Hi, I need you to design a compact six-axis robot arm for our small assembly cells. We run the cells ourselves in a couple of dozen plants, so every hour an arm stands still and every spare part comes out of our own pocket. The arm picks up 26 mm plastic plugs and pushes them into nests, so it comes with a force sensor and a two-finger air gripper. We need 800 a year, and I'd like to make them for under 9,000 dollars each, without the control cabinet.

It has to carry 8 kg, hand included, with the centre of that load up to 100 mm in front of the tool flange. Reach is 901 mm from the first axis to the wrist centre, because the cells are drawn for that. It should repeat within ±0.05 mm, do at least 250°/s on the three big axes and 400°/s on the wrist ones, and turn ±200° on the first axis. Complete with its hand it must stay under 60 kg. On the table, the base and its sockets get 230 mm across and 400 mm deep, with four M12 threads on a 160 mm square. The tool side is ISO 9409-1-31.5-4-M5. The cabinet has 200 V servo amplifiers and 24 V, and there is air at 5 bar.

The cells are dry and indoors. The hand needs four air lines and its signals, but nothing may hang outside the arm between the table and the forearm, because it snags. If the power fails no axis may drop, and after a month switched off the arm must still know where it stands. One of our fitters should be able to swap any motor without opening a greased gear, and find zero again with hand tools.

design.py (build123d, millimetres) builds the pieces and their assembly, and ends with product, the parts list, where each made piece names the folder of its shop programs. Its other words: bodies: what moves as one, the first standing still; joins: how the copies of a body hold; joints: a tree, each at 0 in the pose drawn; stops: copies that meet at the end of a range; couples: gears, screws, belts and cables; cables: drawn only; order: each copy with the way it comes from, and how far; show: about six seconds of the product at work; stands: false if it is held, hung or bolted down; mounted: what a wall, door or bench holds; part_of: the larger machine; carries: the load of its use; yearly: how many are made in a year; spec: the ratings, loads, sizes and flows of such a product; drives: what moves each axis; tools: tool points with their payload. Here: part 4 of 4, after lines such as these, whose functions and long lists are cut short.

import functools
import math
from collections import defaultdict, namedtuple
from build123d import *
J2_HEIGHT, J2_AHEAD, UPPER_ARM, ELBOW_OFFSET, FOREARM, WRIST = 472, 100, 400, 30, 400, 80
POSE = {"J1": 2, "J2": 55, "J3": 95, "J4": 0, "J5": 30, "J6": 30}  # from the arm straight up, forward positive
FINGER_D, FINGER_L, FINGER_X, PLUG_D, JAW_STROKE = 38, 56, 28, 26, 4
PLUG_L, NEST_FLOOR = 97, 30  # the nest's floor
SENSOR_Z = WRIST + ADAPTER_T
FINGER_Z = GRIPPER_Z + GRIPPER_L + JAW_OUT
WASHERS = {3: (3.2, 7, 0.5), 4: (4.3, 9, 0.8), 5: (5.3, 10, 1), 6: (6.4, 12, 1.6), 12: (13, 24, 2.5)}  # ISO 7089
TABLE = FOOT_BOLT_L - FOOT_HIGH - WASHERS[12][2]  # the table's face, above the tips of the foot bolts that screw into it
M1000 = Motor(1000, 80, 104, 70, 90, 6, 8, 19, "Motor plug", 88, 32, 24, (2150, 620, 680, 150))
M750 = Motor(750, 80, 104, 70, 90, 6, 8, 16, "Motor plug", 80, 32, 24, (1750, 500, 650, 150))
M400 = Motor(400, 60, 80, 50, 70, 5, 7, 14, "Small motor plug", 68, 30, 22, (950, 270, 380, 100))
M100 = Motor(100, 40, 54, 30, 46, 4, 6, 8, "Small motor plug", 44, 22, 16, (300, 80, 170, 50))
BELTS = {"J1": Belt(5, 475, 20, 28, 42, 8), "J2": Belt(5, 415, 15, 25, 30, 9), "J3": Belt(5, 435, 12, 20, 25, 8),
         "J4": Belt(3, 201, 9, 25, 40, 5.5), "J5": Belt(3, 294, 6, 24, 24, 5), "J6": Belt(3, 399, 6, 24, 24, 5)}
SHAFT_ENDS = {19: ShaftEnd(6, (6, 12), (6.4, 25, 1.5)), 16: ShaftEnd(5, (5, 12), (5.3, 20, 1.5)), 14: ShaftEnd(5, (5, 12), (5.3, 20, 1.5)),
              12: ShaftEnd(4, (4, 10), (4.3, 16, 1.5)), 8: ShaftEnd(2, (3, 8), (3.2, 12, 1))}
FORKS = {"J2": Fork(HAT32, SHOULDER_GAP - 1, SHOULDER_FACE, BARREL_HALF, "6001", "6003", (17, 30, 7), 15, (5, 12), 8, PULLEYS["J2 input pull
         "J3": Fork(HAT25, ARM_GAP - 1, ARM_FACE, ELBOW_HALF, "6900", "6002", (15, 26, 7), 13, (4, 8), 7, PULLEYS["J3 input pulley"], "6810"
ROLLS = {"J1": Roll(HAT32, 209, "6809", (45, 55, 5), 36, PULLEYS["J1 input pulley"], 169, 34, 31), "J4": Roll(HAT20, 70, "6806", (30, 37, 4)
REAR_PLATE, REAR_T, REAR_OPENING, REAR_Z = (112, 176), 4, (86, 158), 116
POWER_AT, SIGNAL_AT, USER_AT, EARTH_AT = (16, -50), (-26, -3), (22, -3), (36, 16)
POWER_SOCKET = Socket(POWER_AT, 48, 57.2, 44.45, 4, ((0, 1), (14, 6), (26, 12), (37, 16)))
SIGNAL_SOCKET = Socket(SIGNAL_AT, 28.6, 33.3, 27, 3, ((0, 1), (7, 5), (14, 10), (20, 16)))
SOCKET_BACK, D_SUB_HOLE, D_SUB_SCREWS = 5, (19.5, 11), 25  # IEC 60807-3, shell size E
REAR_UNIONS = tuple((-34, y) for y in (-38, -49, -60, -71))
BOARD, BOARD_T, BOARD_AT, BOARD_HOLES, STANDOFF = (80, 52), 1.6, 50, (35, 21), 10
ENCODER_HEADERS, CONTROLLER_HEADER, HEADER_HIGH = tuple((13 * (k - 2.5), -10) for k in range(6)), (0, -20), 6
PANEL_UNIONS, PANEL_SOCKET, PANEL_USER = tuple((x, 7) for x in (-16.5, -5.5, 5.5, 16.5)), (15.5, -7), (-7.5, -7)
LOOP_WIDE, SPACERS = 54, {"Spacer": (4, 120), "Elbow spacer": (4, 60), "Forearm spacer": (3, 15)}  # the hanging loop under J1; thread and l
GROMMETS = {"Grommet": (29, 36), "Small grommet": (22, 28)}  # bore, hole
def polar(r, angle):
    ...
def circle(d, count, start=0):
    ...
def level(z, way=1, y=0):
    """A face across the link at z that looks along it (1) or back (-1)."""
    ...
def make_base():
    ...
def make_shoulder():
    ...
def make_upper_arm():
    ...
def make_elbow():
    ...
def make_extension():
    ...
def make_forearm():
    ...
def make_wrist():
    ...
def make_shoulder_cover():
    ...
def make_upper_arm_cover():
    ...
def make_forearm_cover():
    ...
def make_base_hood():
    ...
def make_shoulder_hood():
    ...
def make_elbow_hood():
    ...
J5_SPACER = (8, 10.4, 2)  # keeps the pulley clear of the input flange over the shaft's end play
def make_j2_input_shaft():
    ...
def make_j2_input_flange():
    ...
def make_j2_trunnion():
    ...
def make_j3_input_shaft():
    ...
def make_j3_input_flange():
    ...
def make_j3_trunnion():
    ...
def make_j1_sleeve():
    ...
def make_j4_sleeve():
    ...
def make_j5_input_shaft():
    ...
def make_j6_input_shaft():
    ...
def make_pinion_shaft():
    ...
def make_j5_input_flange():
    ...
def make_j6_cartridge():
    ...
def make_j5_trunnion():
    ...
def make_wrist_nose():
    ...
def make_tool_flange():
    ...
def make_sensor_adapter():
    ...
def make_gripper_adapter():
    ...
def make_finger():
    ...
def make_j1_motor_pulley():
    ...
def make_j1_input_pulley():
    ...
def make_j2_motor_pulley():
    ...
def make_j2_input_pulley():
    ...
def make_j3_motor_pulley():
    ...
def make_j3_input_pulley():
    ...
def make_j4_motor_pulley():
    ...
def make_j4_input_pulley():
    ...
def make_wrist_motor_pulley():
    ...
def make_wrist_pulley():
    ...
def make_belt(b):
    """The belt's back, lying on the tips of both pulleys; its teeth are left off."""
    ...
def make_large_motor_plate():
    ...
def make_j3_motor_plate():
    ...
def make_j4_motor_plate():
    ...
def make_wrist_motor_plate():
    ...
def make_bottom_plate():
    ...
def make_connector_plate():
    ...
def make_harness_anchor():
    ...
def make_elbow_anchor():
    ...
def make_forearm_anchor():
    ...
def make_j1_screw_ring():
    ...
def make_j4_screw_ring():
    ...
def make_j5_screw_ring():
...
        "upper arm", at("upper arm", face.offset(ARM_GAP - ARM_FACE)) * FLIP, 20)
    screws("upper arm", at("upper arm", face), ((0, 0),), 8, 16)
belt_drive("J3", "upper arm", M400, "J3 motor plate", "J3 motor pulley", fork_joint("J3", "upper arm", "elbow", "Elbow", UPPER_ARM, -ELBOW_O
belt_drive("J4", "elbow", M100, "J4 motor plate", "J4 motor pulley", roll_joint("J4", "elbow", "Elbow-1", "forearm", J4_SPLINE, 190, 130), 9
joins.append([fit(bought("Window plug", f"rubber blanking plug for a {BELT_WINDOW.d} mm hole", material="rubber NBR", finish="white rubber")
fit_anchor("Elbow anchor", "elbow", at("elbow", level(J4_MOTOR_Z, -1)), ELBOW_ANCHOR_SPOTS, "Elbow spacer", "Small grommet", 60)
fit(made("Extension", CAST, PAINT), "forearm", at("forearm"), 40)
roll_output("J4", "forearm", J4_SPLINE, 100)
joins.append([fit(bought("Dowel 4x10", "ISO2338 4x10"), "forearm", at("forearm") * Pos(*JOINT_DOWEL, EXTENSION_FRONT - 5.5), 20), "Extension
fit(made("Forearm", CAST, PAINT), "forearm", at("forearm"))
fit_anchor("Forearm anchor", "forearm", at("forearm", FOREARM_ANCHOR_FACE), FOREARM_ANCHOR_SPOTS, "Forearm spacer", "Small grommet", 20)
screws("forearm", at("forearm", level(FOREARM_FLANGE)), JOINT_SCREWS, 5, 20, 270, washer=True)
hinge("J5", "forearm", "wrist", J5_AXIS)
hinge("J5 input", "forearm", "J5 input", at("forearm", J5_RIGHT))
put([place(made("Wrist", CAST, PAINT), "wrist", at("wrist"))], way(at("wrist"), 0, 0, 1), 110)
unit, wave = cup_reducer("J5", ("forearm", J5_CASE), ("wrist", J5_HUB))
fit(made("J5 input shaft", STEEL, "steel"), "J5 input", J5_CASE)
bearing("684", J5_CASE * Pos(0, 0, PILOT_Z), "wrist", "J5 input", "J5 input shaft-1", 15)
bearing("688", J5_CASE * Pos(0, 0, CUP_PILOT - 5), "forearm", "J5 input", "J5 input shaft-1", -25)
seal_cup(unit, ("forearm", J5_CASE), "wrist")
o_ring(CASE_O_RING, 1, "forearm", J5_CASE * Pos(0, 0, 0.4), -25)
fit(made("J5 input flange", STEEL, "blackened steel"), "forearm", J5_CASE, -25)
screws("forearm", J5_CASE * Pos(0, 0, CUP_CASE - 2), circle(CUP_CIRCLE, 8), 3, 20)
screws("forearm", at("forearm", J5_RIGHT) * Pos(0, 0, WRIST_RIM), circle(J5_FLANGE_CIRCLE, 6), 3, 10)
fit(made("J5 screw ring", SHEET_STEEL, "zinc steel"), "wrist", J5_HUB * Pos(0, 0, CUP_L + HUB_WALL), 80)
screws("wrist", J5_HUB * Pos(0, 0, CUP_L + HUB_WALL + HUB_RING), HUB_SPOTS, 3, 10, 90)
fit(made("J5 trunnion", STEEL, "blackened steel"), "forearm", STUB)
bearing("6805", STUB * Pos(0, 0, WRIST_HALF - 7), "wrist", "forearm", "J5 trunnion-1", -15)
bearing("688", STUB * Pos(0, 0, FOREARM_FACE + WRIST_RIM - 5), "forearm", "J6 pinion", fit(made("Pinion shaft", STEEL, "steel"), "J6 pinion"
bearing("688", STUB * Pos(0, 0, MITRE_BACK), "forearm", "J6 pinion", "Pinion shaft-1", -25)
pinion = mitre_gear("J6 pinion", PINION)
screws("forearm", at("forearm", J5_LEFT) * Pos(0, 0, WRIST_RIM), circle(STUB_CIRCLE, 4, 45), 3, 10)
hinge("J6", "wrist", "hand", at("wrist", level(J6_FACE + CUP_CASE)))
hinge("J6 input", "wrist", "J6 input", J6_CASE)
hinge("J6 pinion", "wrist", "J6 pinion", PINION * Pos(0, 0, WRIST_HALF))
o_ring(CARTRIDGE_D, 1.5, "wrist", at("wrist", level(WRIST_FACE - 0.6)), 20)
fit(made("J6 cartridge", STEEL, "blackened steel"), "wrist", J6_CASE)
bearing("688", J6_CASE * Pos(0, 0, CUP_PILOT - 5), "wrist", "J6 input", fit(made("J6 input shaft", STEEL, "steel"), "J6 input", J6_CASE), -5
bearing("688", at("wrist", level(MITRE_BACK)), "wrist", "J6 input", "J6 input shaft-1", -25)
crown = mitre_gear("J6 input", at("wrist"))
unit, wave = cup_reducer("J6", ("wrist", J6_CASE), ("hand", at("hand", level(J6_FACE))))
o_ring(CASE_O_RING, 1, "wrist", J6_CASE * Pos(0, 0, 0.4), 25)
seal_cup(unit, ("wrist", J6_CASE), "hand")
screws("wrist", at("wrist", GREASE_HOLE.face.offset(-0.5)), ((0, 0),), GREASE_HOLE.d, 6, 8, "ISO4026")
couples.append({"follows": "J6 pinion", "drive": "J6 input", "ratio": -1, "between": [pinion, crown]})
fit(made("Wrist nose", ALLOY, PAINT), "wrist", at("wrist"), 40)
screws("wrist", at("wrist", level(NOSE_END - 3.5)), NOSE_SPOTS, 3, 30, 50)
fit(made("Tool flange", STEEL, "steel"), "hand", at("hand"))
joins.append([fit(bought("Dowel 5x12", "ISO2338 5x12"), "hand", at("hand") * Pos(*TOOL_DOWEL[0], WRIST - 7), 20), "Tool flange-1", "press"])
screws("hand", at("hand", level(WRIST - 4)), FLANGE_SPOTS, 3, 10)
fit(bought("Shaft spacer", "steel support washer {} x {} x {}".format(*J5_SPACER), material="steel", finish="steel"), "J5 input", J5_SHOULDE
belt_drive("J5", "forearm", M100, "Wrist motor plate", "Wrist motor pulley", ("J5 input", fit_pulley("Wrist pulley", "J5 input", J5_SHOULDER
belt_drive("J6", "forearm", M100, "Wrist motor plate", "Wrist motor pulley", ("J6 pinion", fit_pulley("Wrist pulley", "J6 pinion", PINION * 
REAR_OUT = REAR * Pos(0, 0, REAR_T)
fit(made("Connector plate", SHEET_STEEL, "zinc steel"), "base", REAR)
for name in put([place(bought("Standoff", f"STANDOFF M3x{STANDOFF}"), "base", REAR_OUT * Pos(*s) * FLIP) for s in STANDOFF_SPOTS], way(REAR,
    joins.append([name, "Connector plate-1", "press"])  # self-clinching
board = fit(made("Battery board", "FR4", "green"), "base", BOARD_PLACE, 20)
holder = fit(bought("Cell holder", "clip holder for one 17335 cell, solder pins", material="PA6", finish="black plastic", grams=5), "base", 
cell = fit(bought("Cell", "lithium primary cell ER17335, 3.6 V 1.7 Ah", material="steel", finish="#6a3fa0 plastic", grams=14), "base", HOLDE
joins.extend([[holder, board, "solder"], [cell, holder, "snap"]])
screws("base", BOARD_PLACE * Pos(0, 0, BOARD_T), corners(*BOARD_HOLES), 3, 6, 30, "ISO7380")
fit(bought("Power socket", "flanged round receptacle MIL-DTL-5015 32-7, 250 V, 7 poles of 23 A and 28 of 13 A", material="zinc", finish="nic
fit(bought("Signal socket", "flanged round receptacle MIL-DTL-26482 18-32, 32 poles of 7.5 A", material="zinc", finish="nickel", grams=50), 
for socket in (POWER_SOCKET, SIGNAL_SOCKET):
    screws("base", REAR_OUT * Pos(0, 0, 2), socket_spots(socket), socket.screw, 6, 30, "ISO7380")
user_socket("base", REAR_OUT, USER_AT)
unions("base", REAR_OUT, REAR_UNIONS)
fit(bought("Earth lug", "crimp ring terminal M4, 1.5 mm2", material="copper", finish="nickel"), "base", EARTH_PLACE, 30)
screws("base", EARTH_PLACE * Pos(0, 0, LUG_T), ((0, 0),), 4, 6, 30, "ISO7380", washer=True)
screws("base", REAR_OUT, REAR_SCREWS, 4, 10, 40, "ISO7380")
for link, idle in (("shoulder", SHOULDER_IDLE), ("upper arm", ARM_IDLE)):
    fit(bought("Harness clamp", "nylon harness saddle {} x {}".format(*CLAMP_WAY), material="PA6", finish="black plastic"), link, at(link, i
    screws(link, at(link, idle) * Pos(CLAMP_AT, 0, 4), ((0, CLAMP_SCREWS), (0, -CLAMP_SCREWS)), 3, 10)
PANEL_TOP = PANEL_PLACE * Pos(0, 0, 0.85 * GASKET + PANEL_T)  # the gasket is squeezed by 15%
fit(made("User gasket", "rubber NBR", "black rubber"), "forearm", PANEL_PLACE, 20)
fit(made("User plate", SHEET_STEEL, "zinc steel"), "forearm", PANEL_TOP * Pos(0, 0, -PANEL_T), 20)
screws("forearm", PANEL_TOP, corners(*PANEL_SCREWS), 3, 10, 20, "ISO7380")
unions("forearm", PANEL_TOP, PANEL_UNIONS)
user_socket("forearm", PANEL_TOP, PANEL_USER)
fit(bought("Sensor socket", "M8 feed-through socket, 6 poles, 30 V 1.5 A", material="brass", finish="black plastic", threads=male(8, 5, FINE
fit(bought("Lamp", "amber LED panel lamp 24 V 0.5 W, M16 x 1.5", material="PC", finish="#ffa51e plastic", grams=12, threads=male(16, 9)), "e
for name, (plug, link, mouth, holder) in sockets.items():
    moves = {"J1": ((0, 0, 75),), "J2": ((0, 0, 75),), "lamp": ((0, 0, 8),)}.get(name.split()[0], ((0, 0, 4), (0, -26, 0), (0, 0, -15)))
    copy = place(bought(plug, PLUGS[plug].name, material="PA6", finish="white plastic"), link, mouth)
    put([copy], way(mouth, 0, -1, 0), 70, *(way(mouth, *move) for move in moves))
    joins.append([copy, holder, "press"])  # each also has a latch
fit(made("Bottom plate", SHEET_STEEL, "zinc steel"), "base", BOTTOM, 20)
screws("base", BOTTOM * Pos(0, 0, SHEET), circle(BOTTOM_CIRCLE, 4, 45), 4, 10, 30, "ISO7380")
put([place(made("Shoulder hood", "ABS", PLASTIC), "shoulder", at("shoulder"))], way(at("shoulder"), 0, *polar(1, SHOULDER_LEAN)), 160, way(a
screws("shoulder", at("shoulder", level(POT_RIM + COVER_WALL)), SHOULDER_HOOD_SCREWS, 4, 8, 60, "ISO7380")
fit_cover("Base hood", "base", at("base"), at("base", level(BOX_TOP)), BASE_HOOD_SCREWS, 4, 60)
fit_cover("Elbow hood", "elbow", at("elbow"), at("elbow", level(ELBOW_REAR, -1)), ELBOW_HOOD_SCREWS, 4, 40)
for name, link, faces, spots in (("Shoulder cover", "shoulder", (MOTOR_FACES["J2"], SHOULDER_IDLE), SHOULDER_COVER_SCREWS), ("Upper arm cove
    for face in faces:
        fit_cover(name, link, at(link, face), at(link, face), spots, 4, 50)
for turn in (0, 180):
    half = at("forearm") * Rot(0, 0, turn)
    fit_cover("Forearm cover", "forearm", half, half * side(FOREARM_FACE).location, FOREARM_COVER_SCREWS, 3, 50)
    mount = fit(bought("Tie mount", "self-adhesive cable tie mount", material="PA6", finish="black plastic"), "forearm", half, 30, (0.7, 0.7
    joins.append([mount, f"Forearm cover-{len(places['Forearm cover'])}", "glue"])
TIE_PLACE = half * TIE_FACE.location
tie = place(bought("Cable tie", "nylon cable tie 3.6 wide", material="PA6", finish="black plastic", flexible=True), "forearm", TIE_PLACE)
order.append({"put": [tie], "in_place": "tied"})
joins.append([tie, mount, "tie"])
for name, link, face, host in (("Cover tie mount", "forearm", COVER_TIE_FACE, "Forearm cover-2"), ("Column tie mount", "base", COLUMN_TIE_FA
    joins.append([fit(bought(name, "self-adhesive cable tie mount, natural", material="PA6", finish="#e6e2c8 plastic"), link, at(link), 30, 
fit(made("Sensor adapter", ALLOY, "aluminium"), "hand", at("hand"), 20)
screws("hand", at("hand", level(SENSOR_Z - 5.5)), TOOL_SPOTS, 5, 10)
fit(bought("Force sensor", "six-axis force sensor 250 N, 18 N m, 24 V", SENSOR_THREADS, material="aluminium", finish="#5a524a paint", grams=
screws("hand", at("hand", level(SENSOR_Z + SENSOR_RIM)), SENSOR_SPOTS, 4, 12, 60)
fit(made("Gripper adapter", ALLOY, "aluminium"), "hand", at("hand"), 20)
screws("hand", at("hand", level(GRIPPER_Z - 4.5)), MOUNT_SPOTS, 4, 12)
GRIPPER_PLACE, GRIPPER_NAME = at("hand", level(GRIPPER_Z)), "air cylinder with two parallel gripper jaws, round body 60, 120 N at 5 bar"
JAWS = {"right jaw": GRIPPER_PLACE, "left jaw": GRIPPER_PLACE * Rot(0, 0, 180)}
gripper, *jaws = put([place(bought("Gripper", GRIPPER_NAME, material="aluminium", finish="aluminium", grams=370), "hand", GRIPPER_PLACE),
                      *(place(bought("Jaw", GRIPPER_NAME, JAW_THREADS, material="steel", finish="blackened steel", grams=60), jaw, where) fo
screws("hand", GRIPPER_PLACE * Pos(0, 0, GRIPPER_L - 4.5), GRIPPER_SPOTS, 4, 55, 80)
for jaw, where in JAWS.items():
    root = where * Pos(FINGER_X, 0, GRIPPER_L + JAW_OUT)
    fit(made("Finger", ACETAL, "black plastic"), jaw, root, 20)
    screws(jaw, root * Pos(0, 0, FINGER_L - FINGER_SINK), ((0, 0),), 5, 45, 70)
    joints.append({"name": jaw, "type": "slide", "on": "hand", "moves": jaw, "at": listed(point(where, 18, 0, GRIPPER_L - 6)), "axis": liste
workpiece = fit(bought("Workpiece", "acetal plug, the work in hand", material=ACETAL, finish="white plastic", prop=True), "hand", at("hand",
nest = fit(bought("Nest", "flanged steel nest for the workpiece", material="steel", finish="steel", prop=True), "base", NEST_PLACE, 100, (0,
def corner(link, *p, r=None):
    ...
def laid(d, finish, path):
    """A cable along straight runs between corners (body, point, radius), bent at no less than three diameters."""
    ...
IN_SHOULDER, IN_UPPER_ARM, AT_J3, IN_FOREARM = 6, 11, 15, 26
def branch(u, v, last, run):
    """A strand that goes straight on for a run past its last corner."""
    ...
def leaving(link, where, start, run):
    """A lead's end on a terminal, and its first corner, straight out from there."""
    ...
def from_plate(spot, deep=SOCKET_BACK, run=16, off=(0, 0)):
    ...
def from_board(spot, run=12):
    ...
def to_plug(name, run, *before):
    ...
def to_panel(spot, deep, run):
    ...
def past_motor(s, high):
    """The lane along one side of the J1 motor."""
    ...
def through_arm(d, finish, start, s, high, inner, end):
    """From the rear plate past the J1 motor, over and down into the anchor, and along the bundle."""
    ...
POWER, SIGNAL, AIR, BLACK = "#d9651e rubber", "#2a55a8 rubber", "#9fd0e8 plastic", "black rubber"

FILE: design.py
POWER_LEADS = {  # diameter, its place in the bundle and where it leaves, its way to the plug
    "J2": (7.5, branch(2.8, 9.3, IN_SHOULDER, 35), to_plug("J2 power", 39, (-12, 152, -138))),
    "J3": (6.5, branch(10, -4.8, IN_UPPER_ARM, 60), to_plug("J3 power", 30)),
    "J4": (5, branch(-10.5, 4.2, AT_J3, 42), to_plug("J4 power", 17)),
    "J5": (5, branch(-7.6, 0, IN_FOREARM, 13), to_plug("J5 power", 22, (-12, -29, 210))),
    "J6": (5, branch(-2.5, 0, IN_FOREARM, 17), to_plug("J6 power", 15))}
ENCODER_LEADS = {
    "J2": (branch(-3, 7.8, IN_SHOULDER, 35), to_plug("J2 encoder", 22, (-24, 136, -135))),
    "J3": (branch(-2.4, -7.3, IN_UPPER_ARM, 60), to_plug("J3 encoder", 30)),
    "J4": (branch(-10.2, -4, AT_J3, 50), to_plug("J4 encoder", 15)),
    "J5": (branch(-5, 4.1, IN_FOREARM, 13), to_plug("J5 encoder", 15, (-5, -28, 210))),
    "J6": (branch(-5, -4.1, IN_FOREARM, 17), to_plug("J6 encoder", 15))}
PINS = sorted(circle(26, 6, 15), key=lambda p: p[1])
cables = [laid(8, POWER, [*from_plate(POWER_AT, off=PINS[0]), past_motor(-1, 44)[0], *to_plug("J1 power", 30, (-51, 75, 44))]),
          laid(4, SIGNAL, [*from_board(ENCODER_HEADERS[0]), past_motor(-1, 138)[0], *to_plug("J1 encoder", 18, (-51, 88, 138))])]
for k, j in enumerate(POWER_LEADS, 1):
    d, *inner = POWER_LEADS[j]
    cables.append(through_arm(d, POWER, from_plate(POWER_AT, off=PINS[k]), -1, 45 + 9 * k, *inner))
    cables.append(through_arm(4, SIGNAL, from_board(ENCODER_HEADERS[k]), math.copysign(1, k - 2.5), 123 + 6 * abs(k - 2.5), *ENCODER_LEADS[j]))
for rear, slot, front in zip(REAR_UNIONS, ((0.2, 4.1), (5.4, 4.1), (0.2, -4.1), (5.4, -4.1)), PANEL_UNIONS):
    cables.append(through_arm(4, AIR, from_plate(rear, UNION_IN), 1, REAR_Z + rear[1], branch(*slot, IN_FOREARM, 12), to_panel(front, UNION_IN, 14)))
cables += [through_arm(5.5, BLACK, from_plate(USER_AT), -1, 108, branch(2.9, 0, IN_FOREARM, 13), to_panel(PANEL_USER, SOCKET_BACK, 19)),
           through_arm(4.5, "grey rubber", from_plate(SIGNAL_AT, off=(0, -7)), 1, 100, branch(8, 0, IN_FOREARM, 13), to_panel(PANEL_SOCKET, UNION_IN, 17)),
           through_arm(3, "red rubber", from_plate(SIGNAL_AT, off=(-7, 0)), 1, 112, branch(10, 3.5, AT_J3, 45), to_plug("lamp", 9, (-40, 29, -16))),
           laid(5.5, SIGNAL, from_plate(SIGNAL_AT, run=31) + from_board(CONTROLLER_HEADER, 18)[::-1]),
           laid(3, "#9bbd2a rubber", from_plate(POWER_AT, run=13, off=(10, 18)) + from_plate(EARTH_AT, REAR_T + 3.5, 10.5, (0, 2 - LUG_L))[::-1])]


# The hand's three leads: over the left cover, under the forearm, and in slack loops on the right.
def hand_lead(spot, k, loop, end):
    return laid(4.5 if k == 2 else 4, BLACK, [*leaving("forearm", PANEL_TOP * Pos(*spot), UNION_OUT, 19 + 4 * k), corner("forearm", -50, 68, 272 - 5 * k, r=20), corner("forearm", -73, 28, 284 - 5 * k, r=20),
                                              *(("forearm", point(TIE_PLACE, 4.5 * (1 - k), y, 2.25), 20) for y in (18, -22)), *loop, *end])


for k, (port, reach) in enumerate(zip(GRIPPER_PORTS, (174, 136))):
    loop = [corner("forearm", 15, -82, 315 - 6 * k, r=30), corner("wrist", 35, -85 - 8 * k, 45 + 30 * k, r=20), corner("wrist", 70, -60, 30, r=30), corner("wrist", reach - 10, -45, 45, r=45),
            corner("wrist", reach + 30, -25, 122 + 4 * k, r=26), corner("wrist", 10, -52, 128 + 5 * k, r=30)]
    cables.append(hand_lead(PANEL_UNIONS[k], k, loop, [("hand", point(GRIPPER_PLACE * port.location, *p), None) for p in ((-22, -22, 18 + 5 * k), (0, 0, 22 + 3 * k), (0, 0, 0))]))
# The sensor's lead hangs in a bight behind the hand, long enough for a whole turn of J6 either way
BIGHT = [corner("wrist", -50, -116, 14, r=40), corner("wrist", 28, -120, 85, r=40), corner("wrist", 34, -125, 166, r=20), corner("wrist", 42, -80, 166, r=20), corner("wrist", 40, -66, 70, r=20), corner("wrist", 106, -30, 70, r=20)]
cables.append(hand_lead(PANEL_SOCKET, 2, BIGHT, leaving("hand", at("hand", level(SENSOR_Z)) * SENSOR_GLAND.location, 0, 58)[::-1]))
top = point(TIE_PLACE, -4.5, -22, 2.25)
down = (BIGHT[0][1] - top).normalized()
fit(bought("Ferrite", "clip-on ferrite for a 4.5 mm cable", material="PA6", finish="black plastic", grams=28), "forearm", Plane(top + down * 38, z_dir=down).location, 30)


def copies(piece, shape):
    return [where * shape for where in places[piece]]


if __name__ == "__main__":
    assembly = Compound(children=[
        *copies("Base", make_base()),  # Base
        *copies("J1 input pulley", make_j1_input_pulley()),  # J1 input pulley
        *copies("Large motor plate", make_large_motor_plate()),  # Large motor plate
        *copies("J1 motor pulley", make_j1_motor_pulley()),  # J1 motor pulley
        *copies("Harness anchor", make_harness_anchor()),  # Harness anchor
        *copies("Bottom plate", make_bottom_plate()),  # Bottom plate
        *copies("Shoulder", make_shoulder()),  # Shoulder
        *copies("J1 sleeve", make_j1_sleeve()),  # J1 sleeve
        *copies("Shoulder hood", make_shoulder_hood()),  # Shoulder hood
        *copies("Upper arm", make_upper_arm()),  # Upper arm
        *copies("J2 input shaft", make_j2_input_shaft()),  # J2 input shaft
        *copies("J2 input flange", make_j2_input_flange()),  # J2 input flange
        *copies("J2 trunnion", make_j2_trunnion()),  # J2 trunnion
        *copies("J2 input pulley", make_j2_input_pulley()),  # J2 input pulley
        *copies("J2 motor pulley", make_j2_motor_pulley()),  # J2 motor pulley
        *copies("Elbow", make_elbow()),  # Elbow
        *copies("J3 input shaft", make_j3_input_shaft()),  # J3 input shaft
        *copies("J3 input flange", make_j3_input_flange()),  # J3 input flange
        *copies("J3 trunnion", make_j3_trunnion()),  # J3 trunnion
        *copies("J3 input pulley", make_j3_input_pulley()),  # J3 input pulley
        *copies("J3 motor plate", make_j3_motor_plate()),  # J3 motor plate
        *copies("J3 motor pulley", make_j3_motor_pulley()),  # J3 motor pulley
        *copies("J4 input pulley", make_j4_input_pulley()),  # J4 input pulley
        *copies("J4 motor plate", make_j4_motor_plate()),  # J4 motor plate
        *copies("J4 motor pulley", make_j4_motor_pulley()),  # J4 motor pulley
        *copies("Extension", make_extension()),  # Extension
        *copies("J4 sleeve", make_j4_sleeve()),  # J4 sleeve
        *copies("Forearm", make_forearm()),  # Forearm
        *copies("Wrist", make_wrist()),  # Wrist
        *copies("J5 input shaft", make_j5_input_shaft()),  # J5 input shaft
        *copies("J5 input flange", make_j5_input_flange()),  # J5 input flange
        *copies("J5 trunnion", make_j5_trunnion()),  # J5 trunnion
        *copies("Pinion shaft", make_pinion_shaft()),  # Pinion shaft
        *copies("J6 cartridge", make_j6_cartridge()),  # J6 cartridge
        *copies("J6 input shaft", make_j6_input_shaft()),  # J6 input shaft
        *copies("Wrist nose", make_wrist_nose()),  # Wrist nose
        *copies("Tool flange", make_tool_flange()),  # Tool flange
        *copies("Wrist pulley", make_wrist_pulley()),  # Wrist pulley
        *copies("Wrist motor plate", make_wrist_motor_plate()),  # Wrist motor plate
        *copies("Connector plate", make_connector_plate()),  # Connector plate
        *copies("Battery board", make_battery_board()),  # Battery board
        *copies("User gasket", make_user_gasket()),  # User gasket
        *copies("User plate", make_user_plate()),  # User plate
        *copies("Base hood", make_base_hood()),  # Base hood
        *copies("Elbow hood", make_elbow_hood()),  # Elbow hood
        *copies("Shoulder cover", make_shoulder_cover()),  # Shoulder cover
        *copies("Upper arm cover", make_upper_arm_cover()),  # Upper arm cover
        *copies("Forearm cover", make_forearm_cover()),  # Forearm cover
        *copies("Sensor adapter", make_sensor_adapter()),  # Sensor adapter
        *copies("Gripper adapter", make_gripper_adapter()),  # Gripper adapter
        *copies("Finger", make_finger()),  # Finger
        *copies("Wrist motor pulley", make_wrist_motor_pulley()),  # Wrist motor pulley
        *copies("J1 screw ring", make_j1_screw_ring()),  # J1 screw ring
        *copies("J4 screw ring", make_j4_screw_ring()),  # J4 screw ring
        *copies("J5 screw ring", make_j5_screw_ring()),  # J5 screw ring
        *copies("Elbow anchor", make_elbow_anchor()),  # Elbow anchor
        *copies("Forearm anchor", make_forearm_anchor()),  # Forearm anchor
        *copies("Air union", make_union()),  # Air union
        *copies("Bearing 6001 inner ring", make_bearing_ring("6001", outer=False)),  # Bearing 6001 inner ring
        *copies("Bearing 6001 outer ring", make_bearing_ring("6001", outer=True)),  # Bearing 6001 outer ring
        *copies("Bearing 6002 inner ring", make_bearing_ring("6002", outer=False)),  # Bearing 6002 inner ring
        *copies("Bearing 6002 outer ring", make_bearing_ring("6002", outer=True)),  # Bearing 6002 outer ring
        *copies("Bearing 6003 inner ring", make_bearing_ring("6003", outer=False)),  # Bearing 6003 inner ring
        *copies("Bearing 6003 outer ring", make_bearing_ring("6003", outer=True)),  # Bearing 6003 outer ring
        *copies("Bearing 6805 inner ring", make_bearing_ring("6805", outer=False)),  # Bearing 6805 inner ring
        *copies("Bearing 6805 outer ring", make_bearing_ring("6805", outer=True)),  # Bearing 6805 outer ring
        *copies("Bearing 6806 inner ring", make_bearing_ring("6806", outer=False)),  # Bearing 6806 inner ring
        *copies("Bearing 6806 outer ring", make_bearing_ring("6806", outer=True)),  # Bearing 6806 outer ring
        *copies("Bearing 6809 inner ring", make_bearing_ring("6809", outer=False)),  # Bearing 6809 inner ring
        *copies("Bearing 6809 outer ring", make_bearing_ring("6809", outer=True)),  # Bearing 6809 outer ring
        *copies("Bearing 6810 inner ring", make_bearing_ring("6810", outer=False)),  # Bearing 6810 inner ring
        *copies("Bearing 6810 outer ring", make_bearing_ring("6810", outer=True)),  # Bearing 6810 outer ring
        *copies("Bearing 684 inner ring", make_bearing_ring("684", outer=False)),  # Bearing 684 inner ring
        *copies("Bearing 684 outer ring", make_bearing_ring("684", outer=True)),  # Bearing 684 outer ring
        *copies("Bearing 688 inner ring", make_bearing_ring("688", outer=False)),  # Bearing 688 inner ring
        *copies("Bearing 688 outer ring", make_bearing_ring("688", outer=True)),  # Bearing 688 outer ring
        *copies("Bearing 6900 inner ring", make_bearing_ring("6900", outer=False)),  # Bearing 6900 inner ring
        *copies("Bearing 6900 outer ring", make_bearing_ring("6900", outer=True)),  # Bearing 6900 outer ring
        *copies("Bearing 6910 inner ring", make_bearing_ring("6910", outer=False)),  # Bearing 6910 inner ring
        *copies("Bearing 6910 outer ring", make_bearing_ring("6910", outer=True)),  # Bearing 6910 outer ring
        *copies("Brake 100 W", make_brake(M100)),  # Brake 100 W
        *copies("Brake 1000 W", make_brake(M1000)),  # Brake 1000 W
        *copies("Brake 400 W", make_brake(M400)),  # Brake 400 W
        *copies("Brake 750 W", make_brake(M750)),  # Brake 750 W
        *copies("Cable bush", make_cable_bush()),  # Cable bush
        *copies("Cable tie", make_cable_tie()),  # Cable tie
        *copies("Cell holder", make_cell_holder()),  # Cell holder
        *copies("Cell", make_cell()),  # Cell
        *copies("Column tie mount", make_column_tie_mount()),  # Column tie mount
        *copies("Cover tie mount", make_cover_tie_mount()),  # Cover tie mount
        *copies("Dowel 4x10", make_dowel(4, 10)),  # Dowel 4x10
        *copies("Dowel 5x12", make_dowel(5, 12)),  # Dowel 5x12
        *copies("Earth lug", make_earth_lug()),  # Earth lug
        *copies("Elbow spacer", make_spacer(*SPACERS["Elbow spacer"])),  # Elbow spacer
        *copies("Encoder 100 W", make_encoder(M100)),  # Encoder 100 W
        *copies("Encoder 1000 W", make_encoder(M1000)),  # Encoder 1000 W
        *copies("Encoder 400 W", make_encoder(M400)),  # Encoder 400 W
        *copies("Encoder 750 W", make_encoder(M750)),  # Encoder 750 W
        *copies("Encoder plug", make_plug("Encoder plug")),  # Encoder plug
        *copies("End washer M3", make_ring(*SHAFT_ENDS[8].washer)),  # End washer M3
        *copies("End washer M4", make_ring(*SHAFT_ENDS[12].washer)),  # End washer M4
        *copies("End washer M5", make_ring(*SHAFT_ENDS[16].washer)),  # End washer M5
        *copies("End washer M6", make_ring(*SHAFT_ENDS[19].washer)),  # End washer M6
        *copies("Ferrite", make_ferrite()),  # Ferrite
        *copies("Foot bolt", make_screw("ISO4762", 12, 35)),  # Foot bolt
        *copies("Force sensor", make_force_sensor()),  # Force sensor
        *copies("Forearm spacer", make_spacer(*SPACERS["Forearm spacer"])),  # Forearm spacer
        *copies("Gripper", make_gripper()),  # Gripper
        *copies("Grommet", make_grommet(*GROMMETS["Grommet"])),  # Grommet
        *copies("Harness clamp", make_harness_clamp()),  # Harness clamp
        *copies("J1 belt", make_belt(BELTS["J1"])),  # J1 belt
        *copies("J1 circular spline", make_circular_spline(ROLLS["J1"].hat)),  # J1 circular spline
        *copies("J1 flexspline", make_flexspline(ROLLS["J1"].hat)),  # J1 flexspline
        *copies("J1 wave generator", make_hollow_wave_generator(ROLLS["J1"])),  # J1 wave generator
        *copies("J2 belt", make_belt(BELTS["J2"])),  # J2 belt
        *copies("J2 circular spline", make_circular_spline(FORKS["J2"].hat)),  # J2 circular spline
        *copies("J2 flexspline", make_flexspline(FORKS["J2"].hat)),  # J2 flexspline
        *copies("J2 key", make_key(*FORKS["J2"].key)),  # J2 key
        *copies("J2 wave generator", make_wave_generator(FORKS["J2"])),  # J2 wave generator
        *copies("J3 belt", make_belt(BELTS["J3"])),  # J3 belt
        *copies("J3 bumper", make_j3_bumper()),  # J3 bumper
        *copies("J3 circular spline", make_circular_spline(FORKS["J3"].hat)),  # J3 circular spline

        *copies("J3 flexspline", make_flexspline(FORKS["J3"].hat)),  # J3 flexspline
        *copies("J3 key", make_key(*FORKS["J3"].key)),  # J3 key
        *copies("J3 wave generator", make_wave_generator(FORKS["J3"])),  # J3 wave generator
        *copies("J4 belt", make_belt(BELTS["J4"])),  # J4 belt
        *copies("J4 circular spline", make_circular_spline(ROLLS["J4"].hat)),  # J4 circular spline
        *copies("J4 flexspline", make_flexspline(ROLLS["J4"].hat)),  # J4 flexspline
        *copies("J4 wave generator", make_hollow_wave_generator(ROLLS["J4"])),  # J4 wave generator
        *copies("J5 belt", make_belt(BELTS["J5"])),  # J5 belt
        *copies("J5 circular spline", make_cup_case()),  # J5 circular spline
        *copies("J5 flexspline", make_cup_output()),  # J5 flexspline
        *copies("J5 wave generator", make_cup_wave_generator()),  # J5 wave generator
        *copies("J6 belt", make_belt(BELTS["J6"])),  # J6 belt
        *copies("J6 circular spline", make_cup_case()),  # J6 circular spline
        *copies("J6 flexspline", make_cup_output()),  # J6 flexspline
        *copies("J6 wave generator", make_cup_wave_generator()),  # J6 wave generator
        *copies("Jaw", make_jaw()),  # Jaw
        *copies("Key 2x6", make_pulley_key(2, 6)),  # Key 2x6
        *copies("Key 4x10", make_pulley_key(4, 10)),  # Key 4x10
        *copies("Key 5x10", make_pulley_key(5, 10)),  # Key 5x10
        *copies("Key 5x12", make_pulley_key(5, 12)),  # Key 5x12
        *copies("Key 6x16", make_pulley_key(6, 16)),  # Key 6x16
        *copies("Lamp plug", make_plug("Lamp plug")),  # Lamp plug
        *copies("Lamp", make_lamp()),  # Lamp
        *copies("Lip seal 15x26x7", make_lip_seal(15, 26, 7)),  # Lip seal 15x26x7
        *copies("Lip seal 17x30x7", make_lip_seal(17, 30, 7)),  # Lip seal 17x30x7
        *copies("Lip seal 30x37x4", make_lip_seal(30, 37, 4)),  # Lip seal 30x37x4
        *copies("Lip seal 40x47x4", make_lip_seal(40, 47, 4)),  # Lip seal 40x47x4
        *copies("Lip seal 45x55x5", make_lip_seal(45, 55, 5)),  # Lip seal 45x55x5
        *copies("Mitre gear", make_mitre_gear()),  # Mitre gear
        *copies("Motor 100 W", make_stator(M100)),  # Motor 100 W
        *copies("Motor 1000 W", make_stator(M1000)),  # Motor 1000 W
        *copies("Motor 400 W", make_stator(M400)),  # Motor 400 W
        *copies("Motor 750 W", make_stator(M750)),  # Motor 750 W
        *copies("Motor plug", make_plug("Motor plug")),  # Motor plug
        *copies("Nest", make_nest()),  # Nest
        *copies("O-ring 118x1.5", make_o_ring(118, 1.5)),  # O-ring 118x1.5
        *copies("O-ring 24x1.5", make_o_ring(24, 1.5)),  # O-ring 24x1.5
        *copies("O-ring 35x1", make_o_ring(35, 1)),  # O-ring 35x1
        *copies("O-ring 46x1", make_o_ring(46, 1)),  # O-ring 46x1
        *copies("O-ring 55.5x1", make_o_ring(55.5, 1)),  # O-ring 55.5x1
        *copies("O-ring 66x1.5", make_o_ring(66, 1.5)),  # O-ring 66x1.5
        *copies("O-ring 67.5x1", make_o_ring(67.5, 1)),  # O-ring 67.5x1
        *copies("O-ring 74x1.5", make_o_ring(74, 1.5)),  # O-ring 74x1.5
        *copies("O-ring 84x1.5", make_o_ring(84, 1.5)),  # O-ring 84x1.5
        *copies("O-ring 85.5x1", make_o_ring(85.5, 1)),  # O-ring 85.5x1
        *copies("O-ring 90x1.5", make_o_ring(90, 1.5)),  # O-ring 90x1.5
        *copies("Power socket", make_panel_socket(POWER_SOCKET)),  # Power socket
        *copies("Rotor 100 W", make_rotor(M100)),  # Rotor 100 W
        *copies("Rotor 1000 W", make_rotor(M1000)),  # Rotor 1000 W
        *copies("Rotor 400 W", make_rotor(M400)),  # Rotor 400 W
        *copies("Rotor 750 W", make_rotor(M750)),  # Rotor 750 W
        *copies("Sensor socket", make_sensor_socket()),  # Sensor socket
        *copies("Shaft spacer", make_ring(*J5_SPACER)),  # Shaft spacer
        *copies("Signal socket", make_panel_socket(SIGNAL_SOCKET)),  # Signal socket
        *copies("Small grommet", make_grommet(*GROMMETS["Small grommet"])),  # Small grommet
        *copies("Small motor plug", make_plug("Small motor plug")),  # Small motor plug
        *copies("Spacer", make_spacer(*SPACERS["Spacer"])),  # Spacer
        *copies("Standoff", make_ring(3, 4.2, STANDOFF)),  # Standoff
        *copies("Stop bumper", make_stop_bumper()),  # Stop bumper
        *copies("Tie mount", make_tie_mount()),  # Tie mount
        *copies("User socket", make_user_socket()),  # User socket
        *copies("Washer M12", make_ring(*WASHERS[12])),  # Washer M12
        *copies("Washer M3", make_ring(*WASHERS[3])),  # Washer M3
        *copies("Washer M4", make_ring(*WASHERS[4])),  # Washer M4
        *copies("Washer M5", make_ring(*WASHERS[5])),  # Washer M5
        *copies("Washer M6", make_ring(*WASHERS[6])),  # Washer M6
        *copies("Window plug", make_window_plug()),  # Window plug
        *copies("Workpiece", make_workpiece()),  # Workpiece
        *copies("Button screw M10x30", make_screw("ISO7380", 10, 30)),  # Button screw M10x30
        *copies("Button screw M3x10", make_screw("ISO7380", 3, 10)),  # Button screw M3x10
        *copies("Button screw M3x5", make_screw("ISO7380", 3, 5)),  # Button screw M3x5
        *copies("Button screw M3x6", make_screw("ISO7380", 3, 6)),  # Button screw M3x6
        *copies("Button screw M3x8", make_screw("ISO7380", 3, 8)),  # Button screw M3x8
        *copies("Button screw M4x10", make_screw("ISO7380", 4, 10)),  # Button screw M4x10
        *copies("Button screw M4x6", make_screw("ISO7380", 4, 6)),  # Button screw M4x6
        *copies("Button screw M4x8", make_screw("ISO7380", 4, 8)),  # Button screw M4x8
        *copies("Button screw M5x12", make_screw("ISO7380", 5, 12)),  # Button screw M5x12
        *copies("Button screw M6x12", make_screw("ISO7380", 6, 12)),  # Button screw M6x12
        *copies("Cap screw M3x10", make_screw("ISO4762", 3, 10)),  # Cap screw M3x10
        *copies("Cap screw M3x12", make_screw("ISO4762", 3, 12)),  # Cap screw M3x12
        *copies("Cap screw M3x20", make_screw("ISO4762", 3, 20)),  # Cap screw M3x20
        *copies("Cap screw M3x25", make_screw("ISO4762", 3, 25)),  # Cap screw M3x25
        *copies("Cap screw M3x30", make_screw("ISO4762", 3, 30)),  # Cap screw M3x30
        *copies("Cap screw M4x10", make_screw("ISO4762", 4, 10)),  # Cap screw M4x10
        *copies("Cap screw M4x12", make_screw("ISO4762", 4, 12)),  # Cap screw M4x12
        *copies("Cap screw M4x16", make_screw("ISO4762", 4, 16)),  # Cap screw M4x16
        *copies("Cap screw M4x20", make_screw("ISO4762", 4, 20)),  # Cap screw M4x20
        *copies("Cap screw M4x35", make_screw("ISO4762", 4, 35)),  # Cap screw M4x35
        *copies("Cap screw M4x55", make_screw("ISO4762", 4, 55)),  # Cap screw M4x55
        *copies("Cap screw M5x10", make_screw("ISO4762", 5, 10)),  # Cap screw M5x10
        *copies("Cap screw M5x12", make_screw("ISO4762", 5, 12)),  # Cap screw M5x12
        *copies("Cap screw M5x20", make_screw("ISO4762", 5, 20)),  # Cap screw M5x20
        *copies("Cap screw M5x25", make_screw("ISO4762", 5, 25)),  # Cap screw M5x25
        *copies("Cap screw M5x40", make_screw("ISO4762", 5, 40)),  # Cap screw M5x40
        *copies("Cap screw M5x45", make_screw("ISO4762", 5, 45)),  # Cap screw M5x45
        *copies("Cap screw M6x14", make_screw("ISO4762", 6, 14)),  # Cap screw M6x14
        *copies("Cap screw M6x20", make_screw("ISO4762", 6, 20)),  # Cap screw M6x20
        *copies("Cap screw M8x16", make_screw("ISO4762", 8, 16)),  # Cap screw M8x16
        *copies("Set screw M3x4", make_screw("ISO4026", 3, 4)),  # Set screw M3x4
        *copies("Set screw M5x6", make_screw("ISO4026", 5, 6)),  # Set screw M5x6
    ])

RATINGS = {"J1": (153, 395, 294), "J2": (178, 433, 300), "J3": (82, 178, 360), "J4": (19, 57, 441), "J5": (17, 37, 450), "J6": (11, 23, 720)}
LIFTED = {"J1": 0, "J2": -16, "J3": -2, "J4": 0, "J5": 18, "J6": 0}


def lowered(depth):
    lower, cant = math.hypot(FOREARM, ELBOW_OFFSET), math.degrees(math.atan2(ELBOW_OFFSET, FOREARM))
    up, out = (a + b for a, b in zip(polar(UPPER_ARM, POSE["J2"]), polar(lower, POSE["J2"] + POSE["J3"] - cant)))
    bend = math.acos(((up - depth) ** 2 + out**2 - UPPER_ARM**2 - lower**2) / (2 * UPPER_ARM * lower))
    j2 = math.degrees(math.atan2(out, up - depth) - math.atan2(lower * math.sin(bend), UPPER_ARM + lower * math.cos(bend))) - POSE["J2"]
    j3 = math.degrees(bend) + cant - POSE["J3"]
    return {"J2": round(j2, 3), "J3": round(j3, 3), "J5": round(-j2 - j3, 3)}


SEATING = point(FRAME["hand"], 0, 0, FINGER_Z + PLUG_L).Z - TABLE - NEST_FLOOR
product = {
    "name": "Compact six-axis robot arm with force sensor and gripper",
    "yearly": 800,
    "pieces": pieces,
    "bodies": bodies,
    "joins": joins,
    "joints": joints,
    "couples": couples,
    "stops": [stop for k, jaw in enumerate(JAWS) for stop in ({"joint": jaw, "at": JAW_STROKE, "between": [jaws[k], gripper]}, {"joint": jaw, "at": 0, "between": [f"Finger-{k + 1}", workpiece]})],
    "drives": [*({"joint": j, "by": motors[j], "rated": rated, "peak": peak, "speed": speed, "brake": True, **({"with": "J5"} if j == "J6" else {})} for j, (rated, peak, speed) in RATINGS.items()),
               # One piston moves both jaws together
               *({"joint": jaw, "by": [gripper, copy], "rated": 120, "peak": 140, "speed": 50} for jaw, copy in zip(JAWS, jaws))],
    "tools": [{"on": "Tool flange-1", "at": listed(point(FRAME["hand"], 0, 0, WRIST)), "payload_kg": 8}],
    "carries": [{"on": ["Tool flange-1"], "newtons": 80}],
    "cables": cables,
    "order": order,
    "show": [{"light": True, "seconds": 0.3}, {"move": LIFTED, "seconds": 0.8},
             {"move": {"J1": 65, "J2": -40, "J3": -20, "J4": 90, "J5": 40, "J6": -180}, "seconds": 1.2},
             {"move": {"J1": -55, "J2": -25, "J3": -10, "J4": -60, "J5": -75, "J6": 190}, "seconds": 1.5},
             {"move": LIFTED, "seconds": 1.2}, {"move": dict.fromkeys(POSE, 0), "seconds": 0.8},
             *({"move": lowered(SEATING * k / 4), "seconds": 0.15, "steady": True} for k in range(1, 5)), {"move": dict.fromkeys(JAWS, JAW_STROKE), "seconds": 0.3}],
    "stands": False,
    "mounted": ["Base-1", nest, *foot_bolts],
    "part_of": "assembly cell with a tapped steel table plate",
    "spec": {"grams": 54000, "mates": [["Tool flange-1", "PCD 31.5"], ["Base-1", "holes 160"]],
             "flows": [{"of": "air", "bar": 5, "in": listed(point(REAR_OUT, *rear, UNION_OUT - 1)), "out": listed(point(PANEL_TOP, *front, UNION_OUT - 1)), "bore": 2} for rear, front in zip(REAR_UNIONS, PANEL_UNIONS)]},
}
